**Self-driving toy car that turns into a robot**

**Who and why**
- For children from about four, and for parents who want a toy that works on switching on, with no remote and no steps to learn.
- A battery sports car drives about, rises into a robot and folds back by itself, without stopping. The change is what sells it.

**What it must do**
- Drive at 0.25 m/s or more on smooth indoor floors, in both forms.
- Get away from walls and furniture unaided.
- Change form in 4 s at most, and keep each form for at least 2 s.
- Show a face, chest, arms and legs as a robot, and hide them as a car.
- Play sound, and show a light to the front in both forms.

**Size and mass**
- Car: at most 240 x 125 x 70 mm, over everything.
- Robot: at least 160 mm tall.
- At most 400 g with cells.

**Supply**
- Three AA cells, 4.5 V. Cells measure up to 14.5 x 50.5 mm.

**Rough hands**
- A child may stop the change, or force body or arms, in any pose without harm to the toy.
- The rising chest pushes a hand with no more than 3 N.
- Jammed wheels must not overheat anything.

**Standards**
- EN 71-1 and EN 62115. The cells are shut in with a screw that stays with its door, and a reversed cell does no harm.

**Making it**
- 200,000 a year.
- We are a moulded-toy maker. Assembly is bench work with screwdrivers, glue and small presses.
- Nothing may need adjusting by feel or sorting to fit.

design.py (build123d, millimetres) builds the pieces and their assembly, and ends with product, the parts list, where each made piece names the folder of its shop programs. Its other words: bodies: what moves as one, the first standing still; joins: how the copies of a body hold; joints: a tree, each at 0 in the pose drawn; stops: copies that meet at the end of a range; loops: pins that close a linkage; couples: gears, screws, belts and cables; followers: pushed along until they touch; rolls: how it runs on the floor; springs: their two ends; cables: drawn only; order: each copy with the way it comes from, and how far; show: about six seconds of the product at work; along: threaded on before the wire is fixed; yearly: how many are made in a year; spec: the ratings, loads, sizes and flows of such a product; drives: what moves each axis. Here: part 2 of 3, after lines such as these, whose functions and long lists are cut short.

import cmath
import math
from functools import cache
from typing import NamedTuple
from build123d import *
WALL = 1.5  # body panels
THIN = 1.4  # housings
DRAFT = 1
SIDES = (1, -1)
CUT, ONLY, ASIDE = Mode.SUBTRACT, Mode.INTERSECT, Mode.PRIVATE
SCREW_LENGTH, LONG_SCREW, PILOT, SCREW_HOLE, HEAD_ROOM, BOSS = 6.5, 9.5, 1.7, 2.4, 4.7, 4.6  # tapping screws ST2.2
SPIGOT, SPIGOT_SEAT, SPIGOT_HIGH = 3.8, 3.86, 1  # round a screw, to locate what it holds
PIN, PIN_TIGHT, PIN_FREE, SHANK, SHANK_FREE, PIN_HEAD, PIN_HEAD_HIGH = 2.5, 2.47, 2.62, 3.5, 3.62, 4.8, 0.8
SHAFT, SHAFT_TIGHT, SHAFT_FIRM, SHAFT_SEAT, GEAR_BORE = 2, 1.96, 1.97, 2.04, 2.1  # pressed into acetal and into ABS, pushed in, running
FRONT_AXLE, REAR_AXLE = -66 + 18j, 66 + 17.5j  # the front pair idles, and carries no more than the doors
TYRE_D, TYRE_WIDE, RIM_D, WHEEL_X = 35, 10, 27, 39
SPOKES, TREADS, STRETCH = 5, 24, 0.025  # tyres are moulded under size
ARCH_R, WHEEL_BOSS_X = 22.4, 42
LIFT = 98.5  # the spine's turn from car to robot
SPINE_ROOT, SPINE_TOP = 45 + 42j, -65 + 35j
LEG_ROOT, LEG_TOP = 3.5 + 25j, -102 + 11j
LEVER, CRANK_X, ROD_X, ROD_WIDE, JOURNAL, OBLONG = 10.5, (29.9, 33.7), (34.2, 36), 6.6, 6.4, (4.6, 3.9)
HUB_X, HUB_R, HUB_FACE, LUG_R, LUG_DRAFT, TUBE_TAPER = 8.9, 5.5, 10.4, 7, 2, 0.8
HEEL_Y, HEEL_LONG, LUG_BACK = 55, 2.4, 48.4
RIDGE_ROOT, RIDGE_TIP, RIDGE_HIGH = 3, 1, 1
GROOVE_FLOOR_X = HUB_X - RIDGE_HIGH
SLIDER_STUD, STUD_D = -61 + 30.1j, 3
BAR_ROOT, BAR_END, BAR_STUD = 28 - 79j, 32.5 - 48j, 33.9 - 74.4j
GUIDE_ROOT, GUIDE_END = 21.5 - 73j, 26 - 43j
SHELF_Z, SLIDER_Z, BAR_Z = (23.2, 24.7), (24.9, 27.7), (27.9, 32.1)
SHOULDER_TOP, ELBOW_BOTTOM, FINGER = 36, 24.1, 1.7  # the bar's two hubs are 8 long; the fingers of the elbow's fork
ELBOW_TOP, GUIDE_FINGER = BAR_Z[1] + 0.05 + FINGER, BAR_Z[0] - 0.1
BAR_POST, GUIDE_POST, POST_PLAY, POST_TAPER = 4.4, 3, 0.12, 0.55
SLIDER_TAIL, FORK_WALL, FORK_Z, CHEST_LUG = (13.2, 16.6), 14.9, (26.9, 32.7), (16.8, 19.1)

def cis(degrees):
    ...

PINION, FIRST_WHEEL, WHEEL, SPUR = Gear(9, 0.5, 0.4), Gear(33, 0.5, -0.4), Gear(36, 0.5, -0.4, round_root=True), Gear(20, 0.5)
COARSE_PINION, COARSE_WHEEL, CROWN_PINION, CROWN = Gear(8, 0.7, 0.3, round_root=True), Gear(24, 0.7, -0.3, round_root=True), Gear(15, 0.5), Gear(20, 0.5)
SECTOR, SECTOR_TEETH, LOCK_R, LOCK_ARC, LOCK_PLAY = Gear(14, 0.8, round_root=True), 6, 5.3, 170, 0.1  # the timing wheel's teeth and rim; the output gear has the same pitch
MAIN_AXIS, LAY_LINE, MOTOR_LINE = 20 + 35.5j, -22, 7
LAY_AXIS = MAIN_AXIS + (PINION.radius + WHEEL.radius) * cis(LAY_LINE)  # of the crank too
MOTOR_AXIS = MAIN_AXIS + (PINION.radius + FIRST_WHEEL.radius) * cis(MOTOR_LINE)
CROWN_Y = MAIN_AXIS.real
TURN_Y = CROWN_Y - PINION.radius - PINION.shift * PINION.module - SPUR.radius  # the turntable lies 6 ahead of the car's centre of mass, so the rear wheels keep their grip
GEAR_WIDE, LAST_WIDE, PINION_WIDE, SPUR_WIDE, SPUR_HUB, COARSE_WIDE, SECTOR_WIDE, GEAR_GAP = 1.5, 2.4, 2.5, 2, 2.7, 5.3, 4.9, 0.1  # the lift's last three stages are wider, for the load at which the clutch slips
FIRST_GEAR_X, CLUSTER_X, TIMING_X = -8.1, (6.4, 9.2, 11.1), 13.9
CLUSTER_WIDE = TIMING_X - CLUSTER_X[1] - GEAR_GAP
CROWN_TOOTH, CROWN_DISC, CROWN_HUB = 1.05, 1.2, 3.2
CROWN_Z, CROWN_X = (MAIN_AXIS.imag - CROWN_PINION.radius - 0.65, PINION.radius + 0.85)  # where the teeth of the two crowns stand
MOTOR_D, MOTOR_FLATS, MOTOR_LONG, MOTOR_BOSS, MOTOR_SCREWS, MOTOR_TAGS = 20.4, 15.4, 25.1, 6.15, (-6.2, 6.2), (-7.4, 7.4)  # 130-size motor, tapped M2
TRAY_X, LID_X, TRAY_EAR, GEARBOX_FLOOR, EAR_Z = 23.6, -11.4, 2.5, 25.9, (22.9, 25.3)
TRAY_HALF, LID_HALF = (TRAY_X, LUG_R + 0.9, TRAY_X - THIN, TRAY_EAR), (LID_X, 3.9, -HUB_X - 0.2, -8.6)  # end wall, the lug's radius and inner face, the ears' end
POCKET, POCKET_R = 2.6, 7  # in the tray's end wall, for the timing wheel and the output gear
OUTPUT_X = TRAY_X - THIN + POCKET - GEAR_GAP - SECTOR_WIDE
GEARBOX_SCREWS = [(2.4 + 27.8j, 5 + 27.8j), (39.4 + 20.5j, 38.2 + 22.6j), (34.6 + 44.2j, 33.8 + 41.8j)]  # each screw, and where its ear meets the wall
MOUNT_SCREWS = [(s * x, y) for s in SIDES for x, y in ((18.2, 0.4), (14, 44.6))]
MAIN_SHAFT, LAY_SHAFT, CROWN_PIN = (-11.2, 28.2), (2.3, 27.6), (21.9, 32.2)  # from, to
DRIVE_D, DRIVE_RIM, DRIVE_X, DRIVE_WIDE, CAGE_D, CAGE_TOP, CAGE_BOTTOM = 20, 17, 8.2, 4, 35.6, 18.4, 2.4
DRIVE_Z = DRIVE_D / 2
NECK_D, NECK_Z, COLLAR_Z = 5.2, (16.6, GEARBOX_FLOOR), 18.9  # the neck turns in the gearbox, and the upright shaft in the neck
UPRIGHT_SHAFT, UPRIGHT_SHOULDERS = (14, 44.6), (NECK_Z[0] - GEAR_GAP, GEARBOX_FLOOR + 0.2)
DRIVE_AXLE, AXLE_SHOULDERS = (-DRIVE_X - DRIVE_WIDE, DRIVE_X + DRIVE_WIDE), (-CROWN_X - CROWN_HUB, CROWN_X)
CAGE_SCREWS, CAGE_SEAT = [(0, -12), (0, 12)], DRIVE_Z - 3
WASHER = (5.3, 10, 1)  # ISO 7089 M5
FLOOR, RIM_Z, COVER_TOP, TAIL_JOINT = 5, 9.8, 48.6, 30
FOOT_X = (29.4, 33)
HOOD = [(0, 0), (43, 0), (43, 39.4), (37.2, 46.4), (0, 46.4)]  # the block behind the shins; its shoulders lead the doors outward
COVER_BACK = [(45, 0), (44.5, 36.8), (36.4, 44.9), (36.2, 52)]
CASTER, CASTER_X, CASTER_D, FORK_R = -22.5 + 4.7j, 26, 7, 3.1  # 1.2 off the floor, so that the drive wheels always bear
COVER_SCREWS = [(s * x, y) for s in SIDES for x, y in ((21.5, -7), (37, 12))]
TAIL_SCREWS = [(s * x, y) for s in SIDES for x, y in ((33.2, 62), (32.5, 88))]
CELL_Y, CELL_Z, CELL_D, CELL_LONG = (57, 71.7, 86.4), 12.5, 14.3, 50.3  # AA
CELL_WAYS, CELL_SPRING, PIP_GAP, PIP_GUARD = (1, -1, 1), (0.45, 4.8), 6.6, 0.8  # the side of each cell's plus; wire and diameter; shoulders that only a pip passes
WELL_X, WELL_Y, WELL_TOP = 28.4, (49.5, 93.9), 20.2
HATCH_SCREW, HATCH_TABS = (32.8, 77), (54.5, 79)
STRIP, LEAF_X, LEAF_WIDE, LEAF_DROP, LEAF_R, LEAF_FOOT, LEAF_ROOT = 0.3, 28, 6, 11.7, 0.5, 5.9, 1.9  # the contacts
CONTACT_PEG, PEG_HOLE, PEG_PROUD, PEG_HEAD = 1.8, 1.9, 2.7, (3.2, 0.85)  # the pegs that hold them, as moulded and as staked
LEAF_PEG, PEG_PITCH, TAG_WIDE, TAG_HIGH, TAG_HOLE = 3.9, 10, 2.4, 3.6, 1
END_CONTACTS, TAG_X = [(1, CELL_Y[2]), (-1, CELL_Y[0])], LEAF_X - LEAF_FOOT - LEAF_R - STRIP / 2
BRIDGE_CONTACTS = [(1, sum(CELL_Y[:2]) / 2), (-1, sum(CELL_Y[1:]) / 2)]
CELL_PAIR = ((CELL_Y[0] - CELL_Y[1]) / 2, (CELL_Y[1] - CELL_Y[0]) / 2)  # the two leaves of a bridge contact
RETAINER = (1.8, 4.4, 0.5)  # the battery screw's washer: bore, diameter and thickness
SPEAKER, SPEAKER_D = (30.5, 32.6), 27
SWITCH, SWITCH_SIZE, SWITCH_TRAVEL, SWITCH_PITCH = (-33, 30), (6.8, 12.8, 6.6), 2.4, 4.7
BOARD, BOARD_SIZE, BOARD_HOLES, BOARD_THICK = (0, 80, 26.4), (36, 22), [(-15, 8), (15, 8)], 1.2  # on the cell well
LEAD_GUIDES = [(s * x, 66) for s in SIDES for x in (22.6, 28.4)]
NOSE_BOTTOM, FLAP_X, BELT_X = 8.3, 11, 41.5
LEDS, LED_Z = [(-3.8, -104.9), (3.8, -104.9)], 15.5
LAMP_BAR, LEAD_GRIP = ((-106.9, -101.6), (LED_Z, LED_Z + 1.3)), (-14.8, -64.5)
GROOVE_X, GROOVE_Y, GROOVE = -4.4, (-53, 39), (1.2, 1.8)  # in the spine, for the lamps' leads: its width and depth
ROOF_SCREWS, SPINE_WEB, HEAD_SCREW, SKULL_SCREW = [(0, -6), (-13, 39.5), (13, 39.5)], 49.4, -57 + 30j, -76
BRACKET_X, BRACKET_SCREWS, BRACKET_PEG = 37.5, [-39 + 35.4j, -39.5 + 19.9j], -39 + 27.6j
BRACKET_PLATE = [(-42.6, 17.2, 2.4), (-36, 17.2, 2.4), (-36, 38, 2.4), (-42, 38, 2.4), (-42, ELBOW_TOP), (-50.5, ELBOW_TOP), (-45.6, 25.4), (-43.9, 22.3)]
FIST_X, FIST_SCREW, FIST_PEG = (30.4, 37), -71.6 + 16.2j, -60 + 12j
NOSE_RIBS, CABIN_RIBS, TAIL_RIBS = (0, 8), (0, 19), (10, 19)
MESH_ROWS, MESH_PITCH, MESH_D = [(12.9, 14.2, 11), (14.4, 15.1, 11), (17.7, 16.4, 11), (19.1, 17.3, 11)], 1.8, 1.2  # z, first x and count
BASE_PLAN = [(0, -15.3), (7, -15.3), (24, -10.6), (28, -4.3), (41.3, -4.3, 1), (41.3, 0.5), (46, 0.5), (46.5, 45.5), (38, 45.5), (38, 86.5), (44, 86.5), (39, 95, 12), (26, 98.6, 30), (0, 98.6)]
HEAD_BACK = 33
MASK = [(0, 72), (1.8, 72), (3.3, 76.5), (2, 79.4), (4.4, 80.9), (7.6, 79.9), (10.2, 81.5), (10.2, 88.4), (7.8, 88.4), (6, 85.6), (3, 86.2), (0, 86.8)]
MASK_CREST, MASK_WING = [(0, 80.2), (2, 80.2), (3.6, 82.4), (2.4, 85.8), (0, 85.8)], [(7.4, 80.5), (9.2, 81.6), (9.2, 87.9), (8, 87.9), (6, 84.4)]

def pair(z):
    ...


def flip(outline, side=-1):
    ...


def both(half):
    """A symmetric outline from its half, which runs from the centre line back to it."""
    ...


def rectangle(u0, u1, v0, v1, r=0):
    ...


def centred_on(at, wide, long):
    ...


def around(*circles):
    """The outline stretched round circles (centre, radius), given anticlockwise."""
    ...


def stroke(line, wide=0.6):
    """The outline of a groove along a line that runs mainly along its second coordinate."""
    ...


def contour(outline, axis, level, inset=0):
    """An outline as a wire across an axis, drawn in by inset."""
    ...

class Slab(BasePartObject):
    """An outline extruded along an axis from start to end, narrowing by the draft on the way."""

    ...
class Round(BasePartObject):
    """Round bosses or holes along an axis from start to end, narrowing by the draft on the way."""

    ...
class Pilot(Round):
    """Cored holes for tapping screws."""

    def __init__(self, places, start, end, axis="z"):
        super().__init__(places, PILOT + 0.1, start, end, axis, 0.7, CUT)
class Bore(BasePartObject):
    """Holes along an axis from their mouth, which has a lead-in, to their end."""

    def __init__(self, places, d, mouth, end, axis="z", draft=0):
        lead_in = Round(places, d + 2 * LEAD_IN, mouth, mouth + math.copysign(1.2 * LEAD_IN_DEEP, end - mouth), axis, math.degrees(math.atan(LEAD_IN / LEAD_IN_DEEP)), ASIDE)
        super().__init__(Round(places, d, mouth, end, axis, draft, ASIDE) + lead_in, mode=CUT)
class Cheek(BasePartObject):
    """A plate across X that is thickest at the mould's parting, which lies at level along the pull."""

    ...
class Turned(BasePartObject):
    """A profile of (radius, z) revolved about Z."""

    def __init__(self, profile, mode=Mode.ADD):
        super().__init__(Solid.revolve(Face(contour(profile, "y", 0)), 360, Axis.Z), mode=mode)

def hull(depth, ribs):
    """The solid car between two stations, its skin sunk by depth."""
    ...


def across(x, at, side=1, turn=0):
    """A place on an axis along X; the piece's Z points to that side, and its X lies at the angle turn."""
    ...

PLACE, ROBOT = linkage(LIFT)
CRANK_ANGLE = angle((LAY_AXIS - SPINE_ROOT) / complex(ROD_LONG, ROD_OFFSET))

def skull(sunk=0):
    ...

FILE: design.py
@cache
def make_head():
    """Head, collar and neck plate, screwed to the spine at the neck and behind the face; in the car it lies face down under the flap."""
    screw, back = -HEAD_SCREW.real, HEAD_SCREW.imag
    with BuildPart() as head:
        add(skull())
        add(Slab([(25.5, 68.65), (back - THIN / 2, 68.5), (HEAD_BACK, 68.65), (HEAD_BACK, 70.2), (25.5, 70)], -12, 12, "x", mode=ASIDE) & Slab(rectangle(-10.8, 10.8, 60, 80), HEAD_BACK, 25, "y", DRAFT, mode=ASIDE))  # collar
        Slab(both([(0, 69), (9, 69), (8.4, 60.5, 1), (4.6, 59.4, 1.5), (3, screw - 2.8, 2.2), (0, screw - 2.8)]), back, back - THIN, "y")
        for s in SIDES:
            Slab(flip([(8, 76.5), (10.3, 77.5), (10.5, 81), (8, 83)], s), HEAD_BACK, 28.4, "y", 4)  # ear
            Slab(flip([(3.6, 71.6), (6.4, 71.4), (8.6, 76.6), (5, 76.6)], s), HEAD_BACK, 24.4, "y", 5)  # cheek guard
        Slab(rectangle(-15, 15, 60, 100), HEAD_BACK, 45, "y", mode=CUT)
        add(skull(1.3), mode=CUT)
        eye, helmet_line = [(3, 79), (3.8, 77.6), (6.6, 78), (7, 79.6)], stroke([(2.2, 87), (2.9, 91)], 0.5)
        add(Part([Slab(flip(sunk, s), 15, 30, "y", mode=ASIDE).solid() for sunk in (eye, helmet_line) for s in SIDES]) - skull(0.35), mode=CUT)
        add(Round((0, -SKULL_SCREW), BOSS - 0.3, HEAD_BACK, 20, "y", -0.7, ASIDE) & skull(0.65))
        Pilot((0, -SKULL_SCREW), HEAD_BACK, 25.6, "y")
        Round((0, screw), SCREW_HOLE, 20, 35, "y", mode=CUT)
        Round((0, 83), 2, 15, 27, "y", mode=CUT)
    return head.part


@cache
def make_mask():
    """Visor and mouth guard."""
    with BuildPart() as mask:
        Slab(both(MASK), 15, 28, "y")
        add(skull(-1.1), mode=ONLY)
        ridges = [flip([(4, z), (5.5, z + 0.4), (5.5, z + 1), (4, z + 0.6)], s) for s in SIDES for z in (81.6, 82.9, 84.2)]
        add(Part([Slab(relief, 15, 27.5, "y", mode=ASIDE).solid() for relief in (both(MASK_CREST), MASK_WING, flip(MASK_WING), *ridges)]) & skull(-1.6))
        Slab(rectangle(-2, 2, 81.4, 84), 21.6, 20.3, "y", 20)
        Slab([(-1.2, 73.4), (1.2, 73.4), (2, 76.5), (1, 80), (-1, 80), (-2, 76.5)], 23.4, 21.3, "y", 15)
        add(skull(), mode=CUT)
        Round((0, 83), 1.94, 21.8, 24, "y")
    return mask.part


def fist_outline():
    return [(-80, 5.6, 2), (-67, 5.6, 1), (-63, 8.6), (-54, 9.6, 1), (-54, 20.6, 1), (-66, 22.6), (-80, 22.6, 2)]


@cache
def make_fist():
    """Left fist and wrist, open toward the wheel house."""
    inner, outer = FIST_X
    with BuildPart() as fist:
        Slab(fist_outline(), outer, inner + 1.6, "x", 3)
        for k in range(4):  # fingers, in two joints
            Slab(rectangle(-81, -74.6, 6 + 4.1 * k, 9.9 + 4.1 * k, 0.9), outer, inner, "x", 4)
            Slab(rectangle(-74.2, -69, 6.2 + 4.1 * k, 9.8 + 4.1 * k, 0.7), inner + 2, inner + 0.3, "x", 14)
        Slab([(-68, 12, 1), (-63, 10.5, 1), (-63, 21.6, 1), (-68, 22, 1)], inner + 2, inner, "x", 18)  # thumb
        Slab(rectangle(-61, -55.5, 11, 19.5, 0.8), inner + 2, inner + 0.8, "x", 25)
        Slab(fist_outline(), outer + 0.1, inner + 3, "x", 3, 1.3, mode=CUT)
        Round([FIST_SCREW, FIST_PEG], 4.4, inner + 2.5, outer, "x", DRAFT)
        Round(FIST_PEG, 2.3, outer, outer + 1.4, "x")
        Pilot(FIST_SCREW, outer, inner + 1.2, "x")
    return fist.part


@cache
def make_right_fist():
    return mirror(make_fist(), Plane.YZ)


@cache
def make_bracket():
    """The grey elbow inside the left door, which takes the two bars."""
    x, back = BRACKET_X, BRACKET_X + WALL
    with BuildPart() as bracket:
        Slab(BRACKET_PLATE, x, back, "x")
        fingers = [
            ([(x + 1, -43), (BAR_END.real - 2.8, -44.5, 2.4), (BAR_END.real - 2.8, -51.5, 2.4), (34.4, -53), (34.6, -61), (36.8, -61), (36.9, -51.6), (x + 1, -50.5)], ELBOW_TOP, FINGER),
            ([(x + 1, -39.5), (GUIDE_END.real - 2.7, -40.2, 2.4), (GUIDE_END.real - 2.7, -45.4, 2.4), (x + 1, -45.56)], GUIDE_FINGER, 2.4),
            ([(x + 1, -38.5), (BAR_END.real - 2.5, -43.5, 2.4), (BAR_END.real - 2.5, -51.2, 2.2), (34.4, -53), (34.6, -59), (36.8, -59), (36.9, -46.2), (x + 1, -43.8)], ELBOW_BOTTOM - 0.05, FINGER)]
        for plan, top, thick in fingers:
            add(Slab(plan, 20, 40, mode=ASIDE) & Slab(rectangle(-70, -30, top - thick, top), back, 20, "x", 0.6, mode=ASIDE))
        Round(BRACKET_PEG, 1.62, back, back + 2, "x")
        Round(BRACKET_SCREWS, SCREW_HOLE, 37, 40, "x", mode=CUT)
        Bore(BAR_END, PIN_TIGHT, ELBOW_TOP, 20)
        Bore(GUIDE_END, PIN_TIGHT, GUIDE_FINGER, 20)
    return bracket.part


@cache
def make_right_bracket():
    return mirror(make_bracket(), Plane.YZ)


@cache
def make_arm_bar():
    """Left upper arm; the stud under its short lever runs in the slider."""
    low, high = BAR_Z
    with BuildPart() as bar:
        Slab(around((BAR_ROOT, 1.9), (BAR_END, 1.6)), low, high, draft=DRAFT)
        Round(BAR_ROOT, 7.4, low, SHOULDER_TOP, draft=DRAFT)
        Round(BAR_END, 5.4, low, high, draft=DRAFT)
        Round(BAR_END, 4.5, low, ELBOW_BOTTOM, draft=0.6)
        Slab(around((BAR_ROOT, 3), (BAR_STUD, 2)), low, low + 2.6)
        Round(BAR_STUD, STUD_D, low, SLIDER_Z[0] + 0.1)
        Bore(BAR_ROOT, BAR_POST + POST_PLAY + 0.16, SHOULDER_TOP, low, draft=POST_TAPER)
        Bore(BAR_END, PIN_FREE, high, ELBOW_BOTTOM)
    return bar.part


@cache
def make_right_arm_bar():
    return mirror(make_arm_bar(), Plane.YZ)


@cache
def make_guide_bar():
    long = complex(abs(GUIDE_END - GUIDE_ROOT))
    with BuildPart() as bar:
        Slab(around((0j, 1.4), (long, 1.3)), BAR_Z[0], BAR_Z[0] + 2.5)
        Round(long, 5.6, BAR_Z[0], BAR_Z[0] + 2.5)
        Round(0j, 5.6, *BAR_Z, draft=DRAFT)
        Bore(0j, GUIDE_POST + POST_PLAY + 0.08, BAR_Z[1], BAR_Z[0], draft=POST_TAPER)
        Bore(long, SHANK_FREE, BAR_Z[0] + 2.5, BAR_Z[0])
    return bar.part


@cache
def make_slider():
    """Left arm slider: its fork takes the spine's stud, its cross slot the bar's."""
    (x0, x1), (low, high), slot, y = SLIDER_TAIL, SLIDER_Z, STUD_D / 2 + 0.07, SLIDER_STUD.real
    post, guide, back = BAR_POST / 2 + 0.08, GUIDE_ROOT.real + GUIDE_POST / 2 + 0.08, y + 4.2
    with BuildPart() as slider:
        Slab([(x0, back), (x0, -85, 1), (31, -85, 1), (36.4, -78.5, 1), (36.4, -70, 1), (31.5, -62.5, 2), (guide, -62.5, 0.8), (guide, -75, 1.4), (x1, -75, 1), (x1, back)], low, high)
        Slab(rectangle(BAR_ROOT.real - post, BAR_ROOT.real + post, BAR_ROOT.imag - post - 0.6, BAR_ROOT.imag + post + 0.8 - ROBOT["slide"], 2), low, high, mode=CUT)
        Slab(rectangle(BAR_STUD.real - slot - 0.05, 40, BAR_STUD.imag - slot, BAR_STUD.imag + slot, 1.5), low, high, mode=CUT)
        rib = [(-84, high), (back, high), (back - 0.1, FORK_Z[1]), (y - 3, FORK_Z[1]), (y - 5, 30.6), (-73, 30.6)]
        add(Slab(rib, x0, x1, "x", mode=ASIDE) & Slab(rectangle(x0, x1, -90, -50), high, FORK_Z[1], draft=0.6, mode=ASIDE))
        Slab(rectangle(x0 - 1, FORK_WALL, y - slot, y + slot), *FORK_Z, draft=-0.55, mode=CUT)
    return slider.part


@cache
def make_right_slider():
    return mirror(make_slider(), Plane.YZ)


def shelf_plan(side):
    return flip([(11.9, -115), (45, -115), (45, -92), (38.2, -89.6), (36, -86), (36, -72), (27, -63), (CHEST_LUG[1], -61.5), (11.9, -61.5)], side)


@cache
def make_chest_frame():
    """The black lip under the nose, the meshed wall behind the intakes, and the shelves that carry the sliders."""
    lip = (NOSE_BOTTOM - WALL, NOSE_BOTTOM)
    with BuildPart() as frame:
        add(hull(2, NOSE_RIBS) & Slab(rectangle(-50, 50, -120, -89.4), lip[0], SHELF_Z[1], draft=-0.7, mode=ASIDE))
        add(hull(-0.7, NOSE_RIBS) & Slab(rectangle(-50, 50, -120, -89.4), *lip, mode=ASIDE))
        add(hull(3.3, NOSE_RIBS), mode=CUT)
        mesh = Round([(x + MESH_PITCH * k, z) for z, x, count in MESH_ROWS for k in range(count)], MESH_D, -112, -92, "y", mode=ASIDE) - hull(2.3, NOSE_RIBS)
        add([mesh, mesh.mirror(Plane.YZ)], mode=CUT)
        Slab([(-9.9, 9.9), (9.9, 9.9), (11.9, 26), (-11.9, 26)], -120, -100, "y", mode=CUT)  # the window for the grille
        for s in SIDES:
            add(Slab(shelf_plan(s), *SHELF_Z, mode=ASIDE) & hull(2.6, NOSE_RIBS))
            Slab(flip(rectangle(11.9, SLIDER_TAIL[0] - 0.2, -95, -69.5), s), SHELF_Z[1], FORK_Z[0])
            Cheek(around((SPINE_TOP, 3.2), (complex(-69, SHELF_Z[1]), 0), (complex(-61.6, SHELF_Z[1]), 0)), s * CHEST_LUG[0], s * CHEST_LUG[1], SHELF_Z[1] - 1)
            Cheek([(-108.6, lip[0]), (-102, lip[0]), (-99, 9.5, 2), (-99.2, 13, 2), (-101.6, LED_Z + 1.3), (LAMP_BAR[0][0], LED_Z + 1.3), (-107.4, 9.9), (-108.5, 9.9)], s * 6.6, s * 9.1, LED_Z + 1.3)
            Round(flip([pair(BAR_ROOT)], s), SCREW_HOLE, *SHELF_Z, mode=CUT)
            Round(flip([pair(GUIDE_ROOT)], s), GUIDE_POST + 0.02, *SHELF_Z, mode=CUT)
            Bore(SPINE_TOP, SHANK_FREE, s * CHEST_LUG[1], s * 15, "x")
        Round([(LEAD_GRIP[0] + s * 1.55, LEAD_GRIP[1]) for s in SIDES], 2, SHELF_Z[0], SHELF_Z[0] - 1.5)  # they pinch the lamps' two leads
        Slab(rectangle(-7, 7, *LAMP_BAR[0]), *LAMP_BAR[1])
        Round(LEDS, 3.08, LED_Z, LED_Z + 2, mode=CUT)
        Round(LEG_TOP, PIN_FREE, -10, 10, "x", mode=CUT)
        Round(LEG_TOP, PIN_FREE, 12, 40, "x", mode=CUT)
    return frame.part


SPINE_LINE = [(-62, 37.2), (-12, SPINE_WEB), (HEEL_Y, SPINE_WEB)]  # the web's underside
TONGUE_LINE = [(SKULL_SCREW - 2.8, HEAD_BACK), (-67, HEAD_BACK), SPINE_LINE[0]]  # the underside of the tongue behind the head
HUB_POCKET = rectangle(-5.7, 5.7, SPINE_ROOT.real - 1.3, SPINE_ROOT.real + 1.3)


def layer(line, low, high, x0=-25, x1=25):
    """What lies between two heights over a line of the side view."""
    return Slab([*((y, z + low) for y, z in line), *((y, z + high) for y, z in line[::-1])], x0, x1, "x", mode=ASIDE)


def clutch_ridge(reach, turn):
    """It lies across Z at the angle turn, and points down from the hub's face."""
    half = [(RIDGE_ROOT / 2, HUB_X + 0.1), (RIDGE_ROOT / 2, HUB_X), (RIDGE_TIP / 2, GROOVE_FLOOR_X)]
    return Rot(0, 0, turn) * Slab(both(half), -reach, reach, "x", mode=ASIDE)


def clutch_groove():
    """It is upright in the robot, so that the spine slides down over the lever's ridge."""
    return across(0, SPINE_ROOT) * clutch_ridge(HUB_R + 1.2, 90 + LIFT)


@cache
def make_spine():
    """The black lifting arm under the roof: the rear link of the lift. It carries roof and head, and works the sliders.
    The clutch lever drives its hub, whose cheeks run on into the two ribs; standing, its heel lies on the gearbox."""
    (y0, z0), (y1, z1), (y2, z2) = SPINE_LINE
    (wide, deep), top = GROOVE, SPINE_WEB + WALL
    with BuildPart() as spine:
        add(layer(SPINE_LINE, 0, WALL))
        Slab(both([(0, y0), (11.2, y0), (11.2, 12), (15.5, 18), (15.5, 42), (9.2, 48), (9.2, y2), (0, y2)]), 30, 60, mode=ONLY)
        add(layer(TONGUE_LINE, 0, THIN) & Slab(rectangle(-4.4, 4.4, -90, y0, 2), 30, 45, mode=ASIDE))
        Slab([(-63, 36.4), (y0 + 0.5, z0 + 0.2), (y0 + 0.5, z0 + 1.4), (-63, 37.7)], -4.4, 4.4, "x")
        for s in SIDES:
            add(Slab([(y0, z0 + 0.5), (y1, z1 + 0.5), (y2, z2 + 0.5), (y2, 52.2), (45, 54.2), (25, 56), (y1, 54.3), (-44, 46.6), (y0, 41.2)], -25, 25, "x", mode=ASIDE)
                & Slab(flip([(7, z0), (9.2, z0), (9.2 - 0.25, 56), (7.25, 56)], s), -70, 60, "y", mode=ASIDE))  # rib
            add(Slab([(SKULL_SCREW, HEAD_BACK + 1), (-67, HEAD_BACK + 1), (y0, z0 + 1), (-52, 40.6), (y0, 41.2), (SKULL_SCREW, 36.6)], -25, 25, "x", mode=ASIDE)
                & Slab(flip(rectangle(2.9, 4.4, -90, -40), s), HEAD_BACK, 45, draft=0.6, mode=ASIDE))  # the tongue's rib
            Cheek(around((SPINE_TOP, 2.9), (SLIDER_STUD, 2.1), (-55 + 31j, 1.5), (-40 + 43.4j, 0), (complex(y0, z0 + 1), 0)), s * 9.25, s * 11.55, 44)
            Slab(around((SPINE_TOP, 2.7), (SLIDER_STUD, 2)), s * 11, s * (SLIDER_TAIL[0] - 0.25), "x", DRAFT)
            Round(SPINE_TOP, 4.4, s * 11, s * SLIDER_TAIL[1], "x", 0.6)
            Round(SLIDER_STUD, STUD_D + 0.05, s * 11, s * (FORK_WALL - 0.2), "x", 0.7)
            Slab(flip(rectangle(8.4, 11, 4.6, 8), s), SPINE_WEB, COVER_TOP)  # lands on the base cover and takes the body's weight off the front wheels
            Cheek(around((SPINE_ROOT, HUB_R), (complex(52.5, top - 0.5), 0), (complex(37, top - 0.5), 0)), s * 5.7, s * (HUB_X - 0.02), top - 0.5)
            Round(SPINE_ROOT, HUB_FACE, s * 8, s * HUB_X, "x")
        Slab(around((SPINE_ROOT, 2.8), (complex(SPINE_ROOT.real + 2.9, top - 0.5), 0), (complex(SPINE_ROOT.real - 2.9, top - 0.5), 0)), -6, 6, "x")  # hub
        pad = complex(y2, z2) + HEEL_LONG * cis(90 + LIFT)
        Slab([(y2, z2), (pad.real - 0.2, z2 + 0.5), pair(pad)], -HUB_X, HUB_X, "x")  # the heel's pad is upright in the robot
        Slab(HUB_POCKET, top, SPINE_ROOT.imag + 2.6, draft=0.6, mode=CUT)
        add(layer(SPINE_LINE, 1, deep + 1.1, GROOVE_X - 1.8, GROOVE_X + 1.8) & Slab(rectangle(-9, 0, GROOVE_Y[0] - 1.2, GROOVE_Y[1] + 1.2), 30, 60, mode=ASIDE))
        add(layer(SPINE_LINE, -1, deep, GROOVE_X - wide / 2, GROOVE_X + wide / 2) & Slab(rectangle(-9, 0, *GROOVE_Y), 30, 60, mode=ASIDE), mode=CUT)
        Slab(rectangle(-9.6, 9.6, HEAD_SCREW.real - 0.8, HEAD_SCREW.real + 0.8), 39, HEAD_SCREW.imag, draft=0.6)
        Round((0, HEAD_SCREW.real), BOSS + 0.2, 39, HEAD_SCREW.imag, draft=DRAFT)
        Pilot((0, HEAD_SCREW.real), HEAD_SCREW.imag, 37.6)
        Round(ROOF_SCREWS, SCREW_HOLE, 45, 55, mode=CUT)
        Round((0, SKULL_SCREW), SCREW_HOLE, 30, 40, mode=CUT)
        add(clutch_groove(), mode=CUT)
        Round(SPINE_ROOT, SHANK + 0.05, HUB_X, GROOVE_FLOOR_X, "x", mode=CUT)
        for s, mouth in zip(SIDES, (GROOVE_FLOOR_X, -HUB_X)):
            Bore(SPINE_ROOT, PIN_TIGHT, mouth, 0, "x")
            Bore(SPINE_TOP, PIN_TIGHT, s * SLIDER_TAIL[1], s * 8, "x")
    return spine.part

# ---------------------------------------------------------------- Base

def cover_body(sunk=0):
    """The stepped blocks of the base cover; sunk, they are the room inside."""
    low, rear = RIM_Z - (sunk > 0), 55
    prow = both([(0, -15), (7, -15), (24.5, -7.5), (28.9, 1), (28.9, 12), (0, 12)])
    solids = [Slab(prow, low, 31.3 - sunk * 0.1, draft=0.6, inset=sunk, mode=ASIDE), Slab(rectangle(-29, 29, 4.4, rear), low, 34, draft=0.6, inset=sunk, mode=ASIDE),
              Slab([(4.8, 30), (rear, 30), (rear, COVER_TOP), (10.6, COVER_TOP), (5, 39)], -26, 26, "x", inset=sunk, mode=ASIDE) & Slab(rectangle(-12, 12, 0, rear), 20, 60, mode=ASIDE),
              Slab(rectangle(-41, 41, -4, rear), low, 14.6 - sunk, draft=0.6, inset=sunk, mode=ASIDE),
              Slab(rectangle(-41.3, 41.3, 14.5, rear), low, 50, draft=0.6, inset=sunk, mode=ASIDE) & Slab(both(HOOD), 0, 60, "y", inset=sunk, mode=ASIDE)]
    for s in SIDES:
        solids += [Slab(flip([(6, 11), (8, 2.6, 4), (18, 0.8, 14), (28.8, 3.4, 3.4), (28.8, rear), (6, rear)], s), 28, COVER_TOP - sunk, draft=0.6, inset=sunk, mode=ASIDE),
                   Slab(flip(rectangle(33.2, 40.9, -3.9, 30), s), 12, 23 - sunk, draft=0.6, inset=sunk, mode=ASIDE), Slab(flip(rectangle(33.25, 40, -1.4, 30), s), 12, 33 - sunk, draft=0.6, inset=sunk, mode=ASIDE)]
    return solids


@cache
def make_base_cover():
    """The black pedestal that the robot stands on. It hides the gearbox, and the legs turn in its two channels."""
    crown = both([(0, -14.75), (6.9, -14.75), (24.3, -7.3), (28.65, 1.05), (28.65, 12), (0, 12)])
    prow_screw, (x, y) = COVER_SCREWS[:2]
    with BuildPart() as cover:
        add(cover_body())
        Slab(crown, 31.3, 35.8, draft=36)
        Slab(rectangle(-6.5, 6.5, -17, -14, 0.6), RIM_Z, 20, draft=DRAFT)
        for step in range(3):
            add(Slab(both([(0, -9.6), (5.6, -9.6), (20.5, -3.2), (22, 0.4), (7.4, 0.4), (5.4, 4), (0, 4)]), 35.8, 35.1 - 0.7 * step, inset=0.9 * step, mode=ASIDE), mode=CUT)
        Slab(rectangle(-4.4, 4.4, -5.6, 3), 33.7, 34.4, draft=30)  # the framed panel between the feet
        Slab(rectangle(-3.2, 3.2, -4.4, 1.8), 34.4, 33.9, draft=30, mode=CUT)
        Slab(rectangle(-2.2, 2.2, -3.4, 0.8), 33.9, 34.3, draft=30)
        for s in SIDES:  # panels on the pedestals
            Slab(flip(rectangle(13.5, 21.5, 0.7, 3), s), 35, 46, draft=DRAFT)
            for studs, top in (((14.4, 20.6), 39), ((17.5,), 41.5), ((16.3, 18.7), 45)):
                Round([(s * stud, 1) for stud in studs], 1.7, 35, top, draft=2)
            Round(flip([prow_screw], s), BOSS + 1, RIM_Z, 27, draft=0.7)  # the boss stands out as a round rib
            Slab(flip(rectangle(26, 34, -3.9, -2.6), s), 14, 16.9, draft=0.6)  # closes the channel before the foot, under the toe's swing
        add(cover_body(THIN), mode=CUT)
        for s in SIDES:
            add(Round(flip([prow_screw], s), BOSS - 0.2, RIM_Z, 31.2, draft=-0.7, mode=ASIDE) & cover_body(THIN / 2)[0])
            for reach, top in ((3.2, 22), (2.3, 32)):
                Slab(flip(rectangle(x - 3, x + reach, y - 2, y + 2), s), RIM_Z, top, draft=-0.7)
        Pilot(COVER_SCREWS, RIM_Z, 23)
        Slab([*COVER_BACK, (60, 52), (60, 0)], -50, 50, "x", mode=CUT)
        Slab([(19.3, 0), (19.5, 15), (60, 15), (60, 0)], -50, 50, "x", mode=CUT)
        for s in SIDES:
            Round(LEG_ROOT, PIN_FREE, s * 24, s * FOOT_X[0], "x", mode=CUT)
            Round(LEG_ROOT, SHANK_FREE, s * FOOT_X[1], s * 36, "x", mode=CUT)
            Round(LEG_ROOT, PIN_HEAD + 0.4, s * 34.9, s * 45, "x", mode=CUT)
    return cover.part


def battery_well(inset=0):
    return Slab(rectangle(-WELL_X, WELL_X, *WELL_Y), WELL_TOP - inset, FLOOR - 0.01 * (inset == 0), draft=-0.6, inset=inset, mode=ASIDE)


def contact_pegs():
    """Where the pegs hang from the well's ceiling: two for each contact, beside its cells."""
    return [(end * (LEAF_X - LEAF_PEG), y + peg) for contacts, cells in ((END_CONTACTS, (0,)), (BRIDGE_CONTACTS, CELL_PAIR)) for end, y in contacts for peg in peg_holes(cells)]


def peg_holes(cells):
    return [s * (max(cells) + PEG_PITCH / 2) for s in (-1, 1)]


def board_screws():
    return [(BOARD[0] + x, BOARD[1] + y) for x, y in BOARD_HOLES]


def cell_mark(side, y):
    """A cell's outline with its plus and minus, sunk in the well's ceiling."""
    outline = flip([(-19, y - 3.6), (17, y - 3.6), (17, y - 1.5), (19, y - 1.5), (19, y + 1.5), (17, y + 1.5), (17, y + 3.6), (-19, y + 3.6)], side)
    signs = [rectangle(11, 15, y - 0.4, y + 0.4), rectangle(12.6, 13.4, y - 2, y + 2), rectangle(-16, -12, y - 0.4, y + 0.4)]
    ceiling = (WELL_TOP, WELL_TOP + 0.3)
    return Slab(outline, *ceiling, mode=ASIDE) - Slab(outline, *ceiling, inset=0.7, mode=ASIDE) + [Slab(flip(sign, side), *ceiling, mode=ASIDE) for sign in signs]


@cache
def moulded_chassis():
    """Floor with the cell well, the turntable's opening, the speaker's grille and two caster forks."""
    top, (sx, sy) = FLOOR + THIN, SPEAKER
    with BuildPart() as chassis:
        Slab(both(BASE_PLAN), RIM_Z, FLOOR, draft=DRAFT)
        Slab(both(BASE_PLAN), RIM_Z, top, draft=DRAFT, inset=THIN, mode=CUT)
        add(battery_well(-THIN))
        Round((0, TURN_Y), CAGE_D + 5, top, 12, draft=DRAFT)
        Round(SPEAKER, SPEAKER_D + 2.6, top, RIM_Z - 0.4, draft=DRAFT)
        Round(SPEAKER, SPEAKER_D + 0.1, top + 0.8, RIM_Z, mode=CUT)
        Round(SPEAKER, SPEAKER_D - 2.4, top, RIM_Z, mode=CUT)
        Round(MOUNT_SCREWS, BOSS + 1.2, top, EAR_Z[0], draft=0.6)
        Round(MOUNT_SCREWS, SPIGOT - 0.05, EAR_Z[0], EAR_Z[0] + SPIGOT_HIGH, draft=3)
        for x, y in MOUNT_SCREWS[1::2]:
            Slab(rectangle(x - 0.7, x + 0.7, y, WELL_Y[0]), top, WELL_TOP, draft=0.6)
        Round(board_screws(), BOSS, WELL_TOP + THIN, BOARD[2], draft=DRAFT)
        Slab(rectangle(-14, 14, BOARD[1] - 10.6, BOARD[1] - 9.4), WELL_TOP + THIN, BOARD[2], draft=DRAFT)  # under the sockets
        Round(LEAD_GUIDES, 2, WELL_TOP + THIN, WELL_TOP + THIN + 3)
        Round(HATCH_SCREW, BOSS, top, 12, draft=DRAFT)
        Round(TAIL_SCREWS, HEAD_ROOM + 2.8, top, TAIL_JOINT, draft=0.6)
        Round(COVER_SCREWS, HEAD_ROOM + 2.5, top, RIM_Z, draft=DRAFT)
        for x, y in TAIL_SCREWS:  # webs from the towers to the well
            Slab(rectangle(*sorted((math.copysign(WELL_X, x), x)), y - 3, y + 3), top, WELL_TOP + THIN - 0.2, draft=0.7)
        for inset, mode in ((-0.05 - THIN, Mode.ADD), (-0.05, CUT)):
            Slab(centred_on(SWITCH, *SWITCH_SIZE[:2]), top, 9, inset=inset, mode=mode)
        Slab(centred_on(SWITCH, 3.6, 3.6 + SWITCH_TRAVEL), FLOOR, top, mode=CUT)
        for s in SIDES:
            Slab(flip(rectangle(35, 38, REAR_AXLE.real - 5, REAR_AXLE.real + 5), s), top, 21.5, draft=0.6)
            Round(REAR_AXLE, 6, s * 37, s * WHEEL_BOSS_X, "x", DRAFT)
            Bore(REAR_AXLE, PIN_TIGHT, s * WHEEL_BOSS_X, s * 35.8, "x")
            for x in (CASTER_X - 4.2, CASTER_X + 2.2):  # the caster's fork
                Cheek(around((CASTER, FORK_R), (-13 + FLOOR * 1j, 0), (-12.6 + RIM_Z * 1j, 0), (-18 + RIM_Z * 1j, 0)), s * x, s * (x + 2), RIM_Z)
            Slab(flip([(CASTER_X - 4.2, -18), (CASTER_X + 4.2, -18), (CASTER_X + 4.2, -4.2), (28, -4.2), (CASTER_X - 2.2, -10.3), (CASTER_X - 4.2, -10.8)], s), RIM_Z, RIM_Z - 2)
            Round(CASTER, PIN_FREE, s * 20, s * CASTER_X, "x", mode=CUT)
            Bore(CASTER, SHANK_FREE, s * (CASTER_X + 4.2), s * CASTER_X, "x")
        add(battery_well(), mode=CUT)
        Round(contact_pegs(), CONTACT_PEG, WELL_TOP, WELL_TOP - STRIP - PEG_PROUD)
        for side, y in zip(CELL_WAYS, CELL_Y):
            add(cell_mark(side, y), mode=CUT)
            for s in SIDES:  # the shoulders keep a reversed cell off the plus contact
                Slab(flip(rectangle(LEAF_X - PIP_GUARD - 0.08, WELL_X + 0.5, *sorted((y + s * PIP_GAP / 2, y + s * (PIP_GAP / 2 + 1.3)))), side), WELL_TOP, CELL_Z - 4, draft=0.6)
        for side, y in END_CONTACTS:
            Slab(centred_on((side * TAG_X, y), 1.2, TAG_WIDE + 0.6), WELL_TOP, 25, mode=CUT)
        for y in HATCH_TABS:
            Slab(rectangle(-WELL_X - THIN - 0.4, -WELL_X, y - 2.2, y + 2.2), FLOOR, 8, mode=CUT)
        Round((0, TURN_Y), CAGE_D + 2.2, 12, FLOOR, draft=-DRAFT, mode=CUT)
        Round([(sx, sy), *(pair(complex(sx, sy) + r * cis(360 * k / count)) for r, count in ((4.4, 6), (8.8, 12)) for k in range(count))], 2, FLOOR, top, mode=CUT)
        for places, joint in ((TAIL_SCREWS, TAIL_JOINT), (COVER_SCREWS, RIM_Z)):
            Round(places, HEAD_ROOM - 0.2, joint - THIN, FLOOR, draft=-0.6, mode=CUT)
            Round(places, SCREW_HOLE, FLOOR, joint, mode=CUT)
        Pilot(MOUNT_SCREWS, EAR_Z[0] + SPIGOT_HIGH, 14.6)
        Round(MOUNT_SCREWS, 3, FLOOR, 13.2, draft=0.7, mode=CUT)
        Pilot(board_screws(), BOARD[2], WELL_TOP)
        Pilot(HATCH_SCREW, FLOOR, 12)
        Round(HATCH_SCREW, RETAINER[1] + 0.2, FLOOR, FLOOR + RETAINER[2], mode=CUT)
    return chassis.part


@cache
def make_chassis():
    """Its pegs are heat staked over the contacts."""
    face, (d, high) = WELL_TOP - STRIP, PEG_HEAD
    with BuildPart() as chassis:
        add(moulded_chassis())
        Round(contact_pegs(), d, face, face - PEG_PROUD - 0.1, mode=CUT)
        Round(contact_pegs(), d, face, face - high)
    return chassis.part


@cache
def make_battery_door():
    """Two tabs hook over the floor at one end, a screw holds the other."""
    with BuildPart() as hatch:
        Slab(rectangle(-WELL_X + 0.9, WELL_X + 1.5, WELL_Y[0] - 1.2, WELL_Y[1] + 1.2, 1), FLOOR, FLOOR - THIN)
        Slab(around((complex(*HATCH_SCREW), 3), (complex(WELL_X, HATCH_SCREW[1]), 4)), FLOOR, FLOOR - THIN)
        for y in HATCH_TABS:
            Slab([(-WELL_X + 2.4, FLOOR), (-WELL_X + 2.2, 7.7), (-WELL_X - 3.8, 7.7), (-WELL_X - 3.8, FLOOR + THIN + 0.1), (-WELL_X + 0.8, FLOOR + THIN + 0.1), (-WELL_X + 0.9, FLOOR)], y - 1.9, y + 1.9, "y")
        Round(HATCH_SCREW, SCREW_HOLE, 0, FLOOR, mode=CUT)
    return hatch.part


def contact_reach(cells):
    return round(max(peg_holes(cells)) + 1.8, 2)


def contact(cells, tag=False):
    """A foot that is pushed onto the pegs and staked, a leaf for each cell, and a solder tag. The leaves' faces lie on x = 0."""
    r, t, reach = LEAF_R, STRIP, contact_reach(cells)
    side = [(-LEAF_FOOT, 0), (t, 0, r + t), (t, -LEAF_DROP), (0, -LEAF_DROP), (0, -t, r), (-LEAF_FOOT, -t)]
    plan = [(-LEAF_FOOT, -reach), (-LEAF_ROOT, -reach), *(corner for y in cells for corner in flip(rectangle(LEAF_ROOT, -5, y - LEAF_WIDE / 2, y + LEAF_WIDE / 2))), (-LEAF_ROOT, reach), (-LEAF_FOOT, reach)]
    with BuildPart() as leaf:
        Slab(side, -reach, reach, "y")
        Slab([p[:2] for p in plan], 1, -15, mode=ONLY)
        if tag:
            x = -LEAF_FOOT - r
            Slab([(1 - LEAF_FOOT, 0), (x, 0, r), (x, TAG_HIGH), (x - t, TAG_HIGH), (x - t, -t, r + t), (1 - LEAF_FOOT, -t)], -TAG_WIDE / 2, TAG_WIDE / 2, "y")
            Round((0, TAG_HIGH - TAG_WIDE / 2), TAG_HOLE, x - 1, x + 1, "x", mode=CUT)
        Round([(-LEAF_PEG, y) for y in peg_holes(cells)], PEG_HOLE, 1, -1, mode=CUT)
    return leaf.part


@cache
def make_end_contact():
    return contact((0,), tag=True)


@cache
def make_bridge_contact():
    return contact(CELL_PAIR)


def spring(wire, d, long):
    with BuildPart() as coil:
        Turned(rectangle(d / 2 - wire, d / 2, 0, long))
    return coil.part


def make_cell_spring():
    """Soldered on the leaf at each cell's minus."""
    return spring(*CELL_SPRING, 2 * LEAF_X - CELL_LONG)


# ---------------------------------------------------------------- Wheels

@cache
def make_rim():
    """Five forked spokes on a barrel; Z points out of the car."""
    r, face = RIM_D / 2, TYRE_WIDE - 0.4
    with BuildPart() as rim:
        Turned([(r - 0.14, 0), (r, face), (r - 0.9, face), (r - 1.3, face - 0.6), (4, face - 0.2), (PIN_HEAD / 2 + 0.2, face - 0.2), (PIN_HEAD / 2 + 0.2, face - 1.1), (0, face - 1.1),
                (0, WHEEL_BOSS_X - WHEEL_X + 0.2), (3.1, WHEEL_BOSS_X - WHEEL_X + 0.2), (3.2, face - 2.2), (r - 1.5, face - 2.4), (r - 1.35, 0)])
        for k in range(SPOKES):
            wide = [(4.2 + 0j, 0.6), (11.7 * cis(-19), 0.7), (12.4 + 0j, 5), (11.7 * cis(19), 0.7)]
            slim = [(5.6 * cis(36), 0.2), (11.9 * cis(29), 0.5), (11.9 * cis(43), 0.5)]
            for window in (wide, slim):
                Slab([(*pair(p * cis(360 * k / SPOKES)), corner) for p, corner in window], face - 3, face, mode=CUT)
        Round([pair(3.8 * cis(36 + 360 * k / SPOKES)) for k in range(SPOKES)], 1, face, face - 0.6, mode=CUT)
        Round((0, 0), SHANK_FREE, 0, face, mode=CUT)
    return rim.part


@cache
def make_tyre():
    r, bore = TYRE_D / 2, RIM_D / 2 * (1 - STRETCH)
    with BuildPart() as tyre:
        Turned([(bore - 0.14, 0), (r - 0.1, 0, 1.4), (r, TYRE_WIDE / 2), (r - 0.1, TYRE_WIDE, 1.4), (bore, TYRE_WIDE)])
        for z0, z1, phase in ((0, 3, 0), (TYRE_WIDE, TYRE_WIDE - 3, 0.5)):
            notch = (r - 0.8 - 0.5j, r + 1 - 0.7j, r + 1 + 0.7j, r - 0.8 + 0.5j)
            add([Slab([pair(p * cis(360 * (k + phase) / TREADS)) for p in notch], z0, z1, mode=ASIDE) for k in range(TREADS)], mode=CUT)
    return tyre.part


@cache
def make_caster():
    with BuildPart() as caster:
        Turned([(0, -2), (CASTER_D / 2 - 0.2, -2, 0.6), (CASTER_D / 2, 0), (CASTER_D / 2 - 0.2, 2, 0.6), (0, 2)])
        Bore((0, 0), PIN_TIGHT, 2, -2)
    return caster.part


@cache
def make_drive_wheel():
    """Pressed on flush with the axle's end."""
    r, wide = DRIVE_RIM / 2, DRIVE_WIDE
    with BuildPart() as wheel:
        Turned([(0, 0), (r + 0.6, 0), (r + 0.6, 1), (r, 1), (r, wide), (r - 1.3, wide), (r - 1.4, 1.5), (2.4, 1.5), (2.3, wide), (0, wide)])
        Bore((0, 0), SHAFT_TIGHT, 0, wide)
    return wheel.part


@cache
def make_drive_tyre():
    bore = DRIVE_RIM / 2 * (1 - STRETCH)
    with BuildPart() as tyre:
        Turned([(bore, 1), (DRIVE_D / 2, 1, 0.6), (DRIVE_D / 2, DRIVE_WIDE, 0.6), (bore, DRIVE_WIDE)])
    return tyre.part


# ---------------------------------------------------------------- Drive

def cage_half(end):
    """A cup from the axle's level to its end, with the axle's two bearing ribs, the bosses, and a window for each wheel."""
    way = math.copysign(1, end - DRIVE_Z)
    with BuildPart(mode=ASIDE) as half:
        Round((0, 0), CAGE_D, DRIVE_Z, end, draft=DRAFT)
        Round((0, 0), CAGE_D - 2.4, DRIVE_Z, end - way * THIN, draft=DRAFT, mode=CUT)
        for s in SIDES:
            Slab(flip(rectangle(CROWN_X + CROWN_HUB + 0.1, DRIVE_X - 0.1, -4, 4), s), end - way, DRIVE_Z, draft=0.6)
            Slab(flip(rectangle(DRIVE_X - 0.1, DRIVE_AXLE[1] + 0.4, -8.4, 8.4), s), end, end - way * THIN, mode=CUT)
        Round(CAGE_SCREWS, BOSS + 1.2 if way > 0 else HEAD_ROOM + 2.4, end - way, DRIVE_Z, draft=0.6)
        Round((0, DRIVE_Z), GEAR_BORE, -10, 10, "x", mode=CUT)
    return half.part


@cache
def make_cage():
    """The turntable. The toy stands on its collar, on a steel washer; when it is blocked and the wheels slip, the upright shaft swings the cage round."""
    with BuildPart() as cage:
        add(cage_half(CAGE_TOP))
        Round((0, 0), 8, CAGE_TOP, COLLAR_Z)
        Turned([(0, NECK_Z[0]), (NECK_D / 2, NECK_Z[0]), (NECK_D / 2, COLLAR_Z), (NECK_D / 2 - 0.07, NECK_Z[1] - 0.3), (NECK_D / 2 - 0.35, NECK_Z[1]), (0, NECK_Z[1])])
        Bore((0, 0), PIN + 0.1, *NECK_Z)
        Round(CAGE_SCREWS, SPIGOT, DRIVE_Z, DRIVE_Z - SPIGOT_HIGH, draft=3)
        Pilot(CAGE_SCREWS, DRIVE_Z - SPIGOT_HIGH, CAGE_TOP - THIN)
    return cage.part


@cache
def make_cage_cover():
    """It clears the floor by 2.4, and its rim is bevelled to ride over an edge."""
    with BuildPart() as cover:
        add(cage_half(CAGE_BOTTOM))
        Turned([(CAGE_D / 2 - 2.2, CAGE_BOTTOM), (CAGE_D / 2 + 1, CAGE_BOTTOM), (CAGE_D / 2 + 1, CAGE_BOTTOM + 1.5)], mode=CUT)
        Round(CAGE_SCREWS, SPIGOT_SEAT, DRIVE_Z, DRIVE_Z - SPIGOT_HIGH - 0.1, mode=CUT)
        Round(CAGE_SCREWS, HEAD_ROOM - 0.2, CAGE_SEAT, CAGE_BOTTOM, draft=-0.6, mode=CUT)
        Round(CAGE_SCREWS, SCREW_HOLE, CAGE_BOTTOM, DRIVE_Z, mode=CUT)
    return cover.part


def gearbox_cup(end, sunk=0):
    """A half of the gearbox from the split to its end wall; sunk, the room inside."""
    end -= math.copysign(sunk, end)
    floor, shelf = GEARBOX_FLOOR - THIN, GEARBOX_FLOOR + 4.5
    front = [(5, floor), (28, floor), (28, MAIN_AXIS.imag), (9, MAIN_AXIS.imag), (9, shelf), (5, shelf)]
    rounds = [(MAIN_AXIS, 22.2), (LAY_AXIS, 22.6), (MOTOR_AXIS + MOTOR_SCREWS[1], 7.6)]
    return [Slab(front, 0, end, "x", 0.6, sunk, ASIDE), *(Round(at, d - 2 * sunk, 0, end, "x", 0.8, ASIDE) for at, d in rounds)]


def lug_plan(r):
    """The plate that carries the spine's pivot out from a half's end wall."""
    return around((SPINE_ROOT, r), (36 + 33.6j, 2.9))


def hub_room(end, inset=0):
    """The room behind the gearbox in which the spine's hub and the lever turn."""
    return Slab([(41.75, 28), (60, 28), (60, 55), (26.4, 55), (41.75, 36.7)], 0, end, "x", 0.6, inset, ASIDE)


def gearbox_seats():
    """Half seats along the split: the cage's neck, the upright shaft's top and the crown's pin."""
    return [Round((0, TURN_Y), NECK_D + 0.1, COLLAR_Z, GEARBOX_FLOOR + 1, mode=ASIDE), Round((0, TURN_Y), GEAR_BORE, 30, 50, mode=ASIDE), Round((0, CROWN_Y), SHAFT, *CROWN_PIN, mode=ASIDE)]


def gearbox_half(end, lug_r, lug_x, ear):
    """What tray and lid share: cup, bearings, feet, the screws' ears, the lug's plate and the stop for the spine's heel."""
    side = math.copysign(1, end)
    heel = SPINE_ROOT + (complex(HEEL_Y, SPINE_WEB) - SPINE_ROOT) * cis(-LIFT)
    with BuildPart(mode=ASIDE) as half:
        add(gearbox_cup(end))
        add(Slab(lug_plan(lug_r), 0, end, "x", LUG_DRAFT, mode=ASIDE) - hub_room(lug_x))
        Slab(rectangle(TURN_Y - 4.1, TURN_Y + 4.1, COLLAR_Z + WASHER[2], GEARBOX_FLOOR - 1), 0, side * 4.1, "x", 0.6)
        Slab(rectangle(TURN_Y, CROWN_Y + 5, CROWN_PIN[0] - 1.1, GEARBOX_FLOOR - 1), 0, side * 2.5, "x")
        Slab(rectangle(TURN_Y - 2.3, TURN_Y + 3.6, 39, UPRIGHT_SHAFT[1] + 0.2), 0, side * 2.5, "x")
        Slab(rectangle(39, heel.real, heel.imag, heel.imag + HEEL_LONG), 0, side * 9.2, "x", 0.6)
        for (x, y), wall in zip(MOUNT_SCREWS, (6, 36)):
            Slab(rectangle(*sorted((wall, y + math.copysign(3, y - wall))), *EAR_Z), 0, side * (x + 3), "x", 0.5)
        for screw, root in GEARBOX_SCREWS:
            Slab(around((screw, 2.9), (root, 2.9)), 0, ear, "x", 0.6)
        add(gearbox_cup(end, THIN), mode=CUT)
        add(gearbox_seats(), mode=CUT)
        Round(MOUNT_SCREWS, SPIGOT_SEAT, EAR_Z[0] - 1, EAR_Z[0] + SPIGOT_HIGH + 0.1, mode=CUT)
        Round(MOUNT_SCREWS, SCREW_HOLE, EAR_Z[0], EAR_Z[1] + 1, mode=CUT)
    return half.part


@cache
def make_gearbox_tray():
    """The left half, into which all gears are dropped. Its wall carries the main shaft, the crank's bearing and the lever's."""
    wall, end, screws = TRAY_X - THIN, CRANK_X[0] - 0.3, [screw for screw, _ in GEARBOX_SCREWS]
    with BuildPart() as tray:
        add(gearbox_half(*TRAY_HALF))
        Slab(around((MAIN_AXIS, POCKET_R + THIN), (LAY_AXIS, POCKET_R + THIN)), TRAY_X, TRAY_X + POCKET, "x", DRAFT)
        Round(MAIN_AXIS, 5, TRAY_X, MAIN_SHAFT[1] + 1.1, "x", DRAFT)
        Round(LAY_AXIS, JOURNAL + 3.4, TRAY_X, end, "x", DRAFT)
        Round(SPINE_ROOT, 2 * LUG_R, TRAY_X, end, "x", LUG_DRAFT)
        Slab(around((LAY_AXIS, 1), (SPINE_ROOT, 1)), TRAY_X, end - 0.5, "x", DRAFT)  # the tie that takes the rod's pull
        Slab(around((MAIN_AXIS, POCKET_R), (LAY_AXIS, POCKET_R)), wall, wall + POCKET, "x", DRAFT, mode=CUT)
        Slab(rectangle(LUG_BACK, 60, 30, 55), TRAY_X, end + 1, "x", -DRAFT, mode=CUT)  # lets the roof's edge pass as the robot is lowered on
        Bore(MAIN_AXIS, SHAFT_FIRM, wall + POCKET, MAIN_SHAFT[1], "x")
        Bore(LAY_AXIS, JOURNAL + 0.1, end, wall, "x", TUBE_TAPER)
        Bore(SPINE_ROOT, 2 * HUB_R + 0.12, end, wall, "x", TUBE_TAPER)
        Round(screws, SPIGOT_SEAT, 0, SPIGOT_HIGH + 0.1, "x", mode=CUT)
        Round(screws, SCREW_HOLE, 0, TRAY_EAR, "x", mode=CUT)
    return tray.part


@cache
def make_gearbox_lid():
    """The right half. It carries the motor, holds the ends of both shafts, and its lug takes the spine's right pin."""
    wall, (y, z), screws = LID_X + THIN, pair(LAY_AXIS), [screw for screw, _ in GEARBOX_SCREWS]
    with BuildPart() as lid:
        add(gearbox_half(*LID_HALF))
        Round(MAIN_AXIS, 4.4, wall, FIRST_GEAR_X - GEAR_GAP, "x")
        Round(LAY_AXIS, 4.5, wall, CLUSTER_X[0] - GEAR_GAP, "x", 0.55)
        for rib in (rectangle(y - 0.7, y + 0.7, z - 10.4, z), rectangle(y, y + 10.4, z - 0.7, z + 0.7)):
            Slab(rib, wall, 0, "x", 0.6)
        Round(screws, SPIGOT, 0, SPIGOT_HIGH, "x", 3)
        Pilot(screws, SPIGOT_HIGH, TRAY_EAR - LONG_SCREW - 0.6, "x")
        Bore(MAIN_AXIS, SHAFT_SEAT, FIRST_GEAR_X - GEAR_GAP, LID_X, "x")
        Bore(LAY_AXIS, SHAFT_SEAT, CLUSTER_X[0] - GEAR_GAP, LAY_SHAFT[0] - 0.1, "x")
        Bore(SPINE_ROOT, SHANK_FREE, LID_X, -HUB_X, "x")
        Round(MOTOR_AXIS, MOTOR_BOSS + 0.05, LID_X, wall, "x", mode=CUT)
        Round([MOTOR_AXIS + at for at in MOTOR_SCREWS], 2.2, LID_X, wall, "x", mode=CUT)
    return lid.part


class Teeth(BasePartObject):
    """Involute spur teeth, 20 degrees, with a tooth at the angle turn. The pinions are shifted out, and the wheels take the backlash; the gaps of the lift's gears end in a full radius."""

    def __init__(self, gear, start, end, turn=0, draft=0, mode=Mode.ADD):
        (count, module, shift, round_root), pitch, pressure = gear, gear.radius, math.radians(20)
        base, root, tip = pitch * math.cos(pressure), pitch + module * (shift - 1.15), pitch + module * (shift + 1)
        thick = module * (math.pi / 2 + 2 * shift * math.tan(pressure) - (0 if shift > 0 else 0.22 if shift else 0.12))
        foot = max(root + 0.7 * module if round_root else root, base)

        def outline(z, inset):
            def flank(r, hand, k):
                roll = math.acos(min(base / r, 1))
                half = thick / (2 * pitch) + math.tan(pressure) - pressure - math.tan(roll) + roll - inset / r
                return Vector(*pair(cis(turn) * cmath.rect(r - inset, 2 * math.pi * k / count + hand * half)), z)

            edges = []
            for k in range(count):
                for hand in SIDES:
                    edges.append(Edge.make_three_point_arc(*(flank(r, hand, k) for r in (foot, (foot + tip) / 2, tip))))
                    if foot > root and not round_root:
                        edges.append(Edge.make_line(flank(root, hand, k), flank(foot, hand, k)))
                edges.append(Edge.make_line(flank(tip, -1, k), flank(tip, 1, k)))
                if round_root:
                    edges.append(Edge.make_three_point_arc(flank(foot, 1, k), flank(root, 0, k + 0.5), flank(foot, -1, k + 1)))
                else:
                    edges.append(Edge.make_line(flank(root, 1, k), flank(root, -1, k + 1)))
            return Wire(edges)

        if draft:
            solid = Solid.make_loft([outline(start, 0), outline(end, (end - start) * math.tan(math.radians(draft)))], ruled=True)
        else:
            solid = Solid.extrude(Face(outline(start, 0)), (0, 0, end - start))
        super().__init__(solid, mode=mode)


def fan(middle, arc, r=20):
    """An outline that spans an arc about the origin."""
    return [(0, 0), *(pair(r * cis(middle + arc * (k / 4 - 0.5))) for k in range(5))]


@cache
def make_first_gear():
    """Its wheel takes the motor; the first pinion drives the turntable's crown, the one at the sleeve's end the lift."""
    sleeve, long = CLUSTER_X[0] - 0.4 - FIRST_GEAR_X, CLUSTER_X[1] - GEAR_GAP - FIRST_GEAR_X
    with BuildPart() as gear:
        Teeth(FIRST_WHEEL, 0, GEAR_WIDE)
        Teeth(CROWN_PINION, GEAR_WIDE, GEAR_WIDE + PINION_WIDE, draft=0.6)
        Round((0, 0), 6.2, GEAR_WIDE + PINION_WIDE, sleeve, draft=0.6)
        Teeth(PINION, sleeve, long, draft=0.6)
        Bore((0, 0), GEAR_BORE, long, 0)
    return gear.part


def cluster(pinion, long, wide=GEAR_WIDE):
    with BuildPart(mode=ASIDE) as gear:
        Teeth(WHEEL, 0, wide)
        Teeth(pinion, wide, long)
        Bore((0, 0), GEAR_BORE, long, 0)
    return gear.part


@cache
def make_cluster_gear():
    return cluster(PINION, CLUSTER_WIDE)


@cache
def make_coarse_cluster():
    """Its large teeth drive the timing wheel."""
    return cluster(COARSE_PINION, OUTPUT_X - GEAR_GAP - CLUSTER_X[2], LAST_WIDE)


@cache
def make_timing_wheel():
    """In half a turn its six teeth carry the output gear half round; in the other half its rim runs in the gear's shoe and locks it."""
    long, pitch = OUTPUT_X + SECTOR_WIDE - TIMING_X, 360 / SECTOR.teeth
    with BuildPart() as wheel:
        Teeth(COARSE_WHEEL, 0, COARSE_WIDE)
        add(Teeth(SECTOR, COARSE_WIDE, long, pitch / 2, mode=ASIDE) & Slab(fan(180, SECTOR_TEETH * pitch), 0, long, mode=ASIDE))
        Round((0, 0), 2 * (SECTOR.radius - 1.1 * SECTOR.module), COARSE_WIDE, long)
        add(Round((0, 0), 2 * LOCK_R, COARSE_WIDE, long, mode=ASIDE) & Slab(fan(0, LOCK_ARC), 0, long, mode=ASIDE))
        add((Round((0, 0), 8, long, COARSE_WIDE, draft=DRAFT, mode=ASIDE) - Round((0, 0), 4.4, long, COARSE_WIDE, draft=-DRAFT, mode=ASIDE))
            & Slab(fan(0, LOCK_ARC - 20), long, COARSE_WIDE, draft=DRAFT, mode=ASIDE), mode=CUT)  # cored behind the rim
        Turned([(2.3, 0), (5.9, 0), (5.8, COARSE_WIDE - WALL), (2.4, COARSE_WIDE - WALL)], mode=CUT)
        Bore((0, 0), GEAR_BORE, long, 0)
    return wheel.part


@cache
def make_output_gear():
    """Two runs of five teeth between two hollow shoes; it sits on the crank's oblong, which it fits at the right angle or half a turn from it. Turned over, it would fit 72 degrees out, so a nest sets its angle."""
    pitch, reach = 360 / SECTOR.teeth, abs(LAY_AXIS - MAIN_AXIS)
    with BuildPart() as gear:
        Teeth(SECTOR, 0, SECTOR_WIDE, pitch / 2)
        for s in SIDES:
            Slab(flip(fan(0, pitch, SECTOR.radius + 0.6), s), 0, SECTOR_WIDE)
            Round((s * reach, 0), 2 * (LOCK_R + LOCK_PLAY), 0, SECTOR_WIDE, mode=CUT)
        add(crank_oblong(LAY_LINE, 0, SECTOR_WIDE, 0.03), mode=CUT)
    return gear.part


def crank_oblong(turn, start, end, inset=0):
    """The oblong on a piece whose X lies at the angle turn; its long flats lie along the crank's throw."""
    return Rot(0, 0, CRANK_ANGLE - turn) * Slab(centred_on((0, 0), *OBLONG), start, end, inset=inset, mode=ASIDE)


@cache
def make_pinion():
    with BuildPart() as pinion:
        Teeth(PINION, 0, PINION_WIDE)
        Bore((0, 0), SHAFT_TIGHT, 0, PINION_WIDE)
    return pinion.part


def crown():
    """Its teeth stand on z = 0 and point up."""
    sections = [(CROWN.radius - 0.15, 0.86, 0.36), (CROWN.radius + 0.8, 1.16, 0.16)]  # radius, width at root and tip
    with BuildPart(mode=ASIDE) as wheel:
        Round((0, 0), 2 * CROWN.radius + 1.8, 0, -CROWN_DISC)
        tooth = Solid.make_loft([contour([(-root / 2, 0), (root / 2, 0), (tip / 2, CROWN_TOOTH), (-tip / 2, CROWN_TOOTH)], "x", r) for r, root, tip in sections], ruled=True)
        with PolarLocations(0, CROWN.teeth):
            add(tooth)
    return wheel.part


@cache
def make_crown_wheel():
    """Pressed on up to the axle's shoulder."""
    with BuildPart() as wheel:
        add(crown())
        Round((0, 0), 4.8, -CROWN_DISC, -CROWN_HUB)
        Bore((0, 0), SHAFT_TIGHT, 0, -CROWN_HUB)
    return wheel.part


@cache
def make_crown_cluster():
    """It runs free on its pin, and its pinion carries the drive forward to the turntable."""
    foot = GEARBOX_FLOOR + GEAR_GAP - CROWN_Z
    with BuildPart() as gear:
        add(crown())
        Round((0, 0), 4, 0, CROWN_TOOTH)
        Teeth(PINION, foot, -CROWN_DISC)
        Bore((0, 0), GEAR_BORE, foot, CROWN_TOOTH)
    return gear.part

@cache
def make_turntable_gear():
    """Pressed on down to the upright shaft's shoulder."""
    with BuildPart() as gear:
        Teeth(SPUR, 0, SPUR_WIDE)
        Round((0, 0), 4.4, SPUR_WIDE, SPUR_HUB)
        Bore((0, 0), SHAFT_TIGHT, 0, SPUR_HUB)
    return gear.part
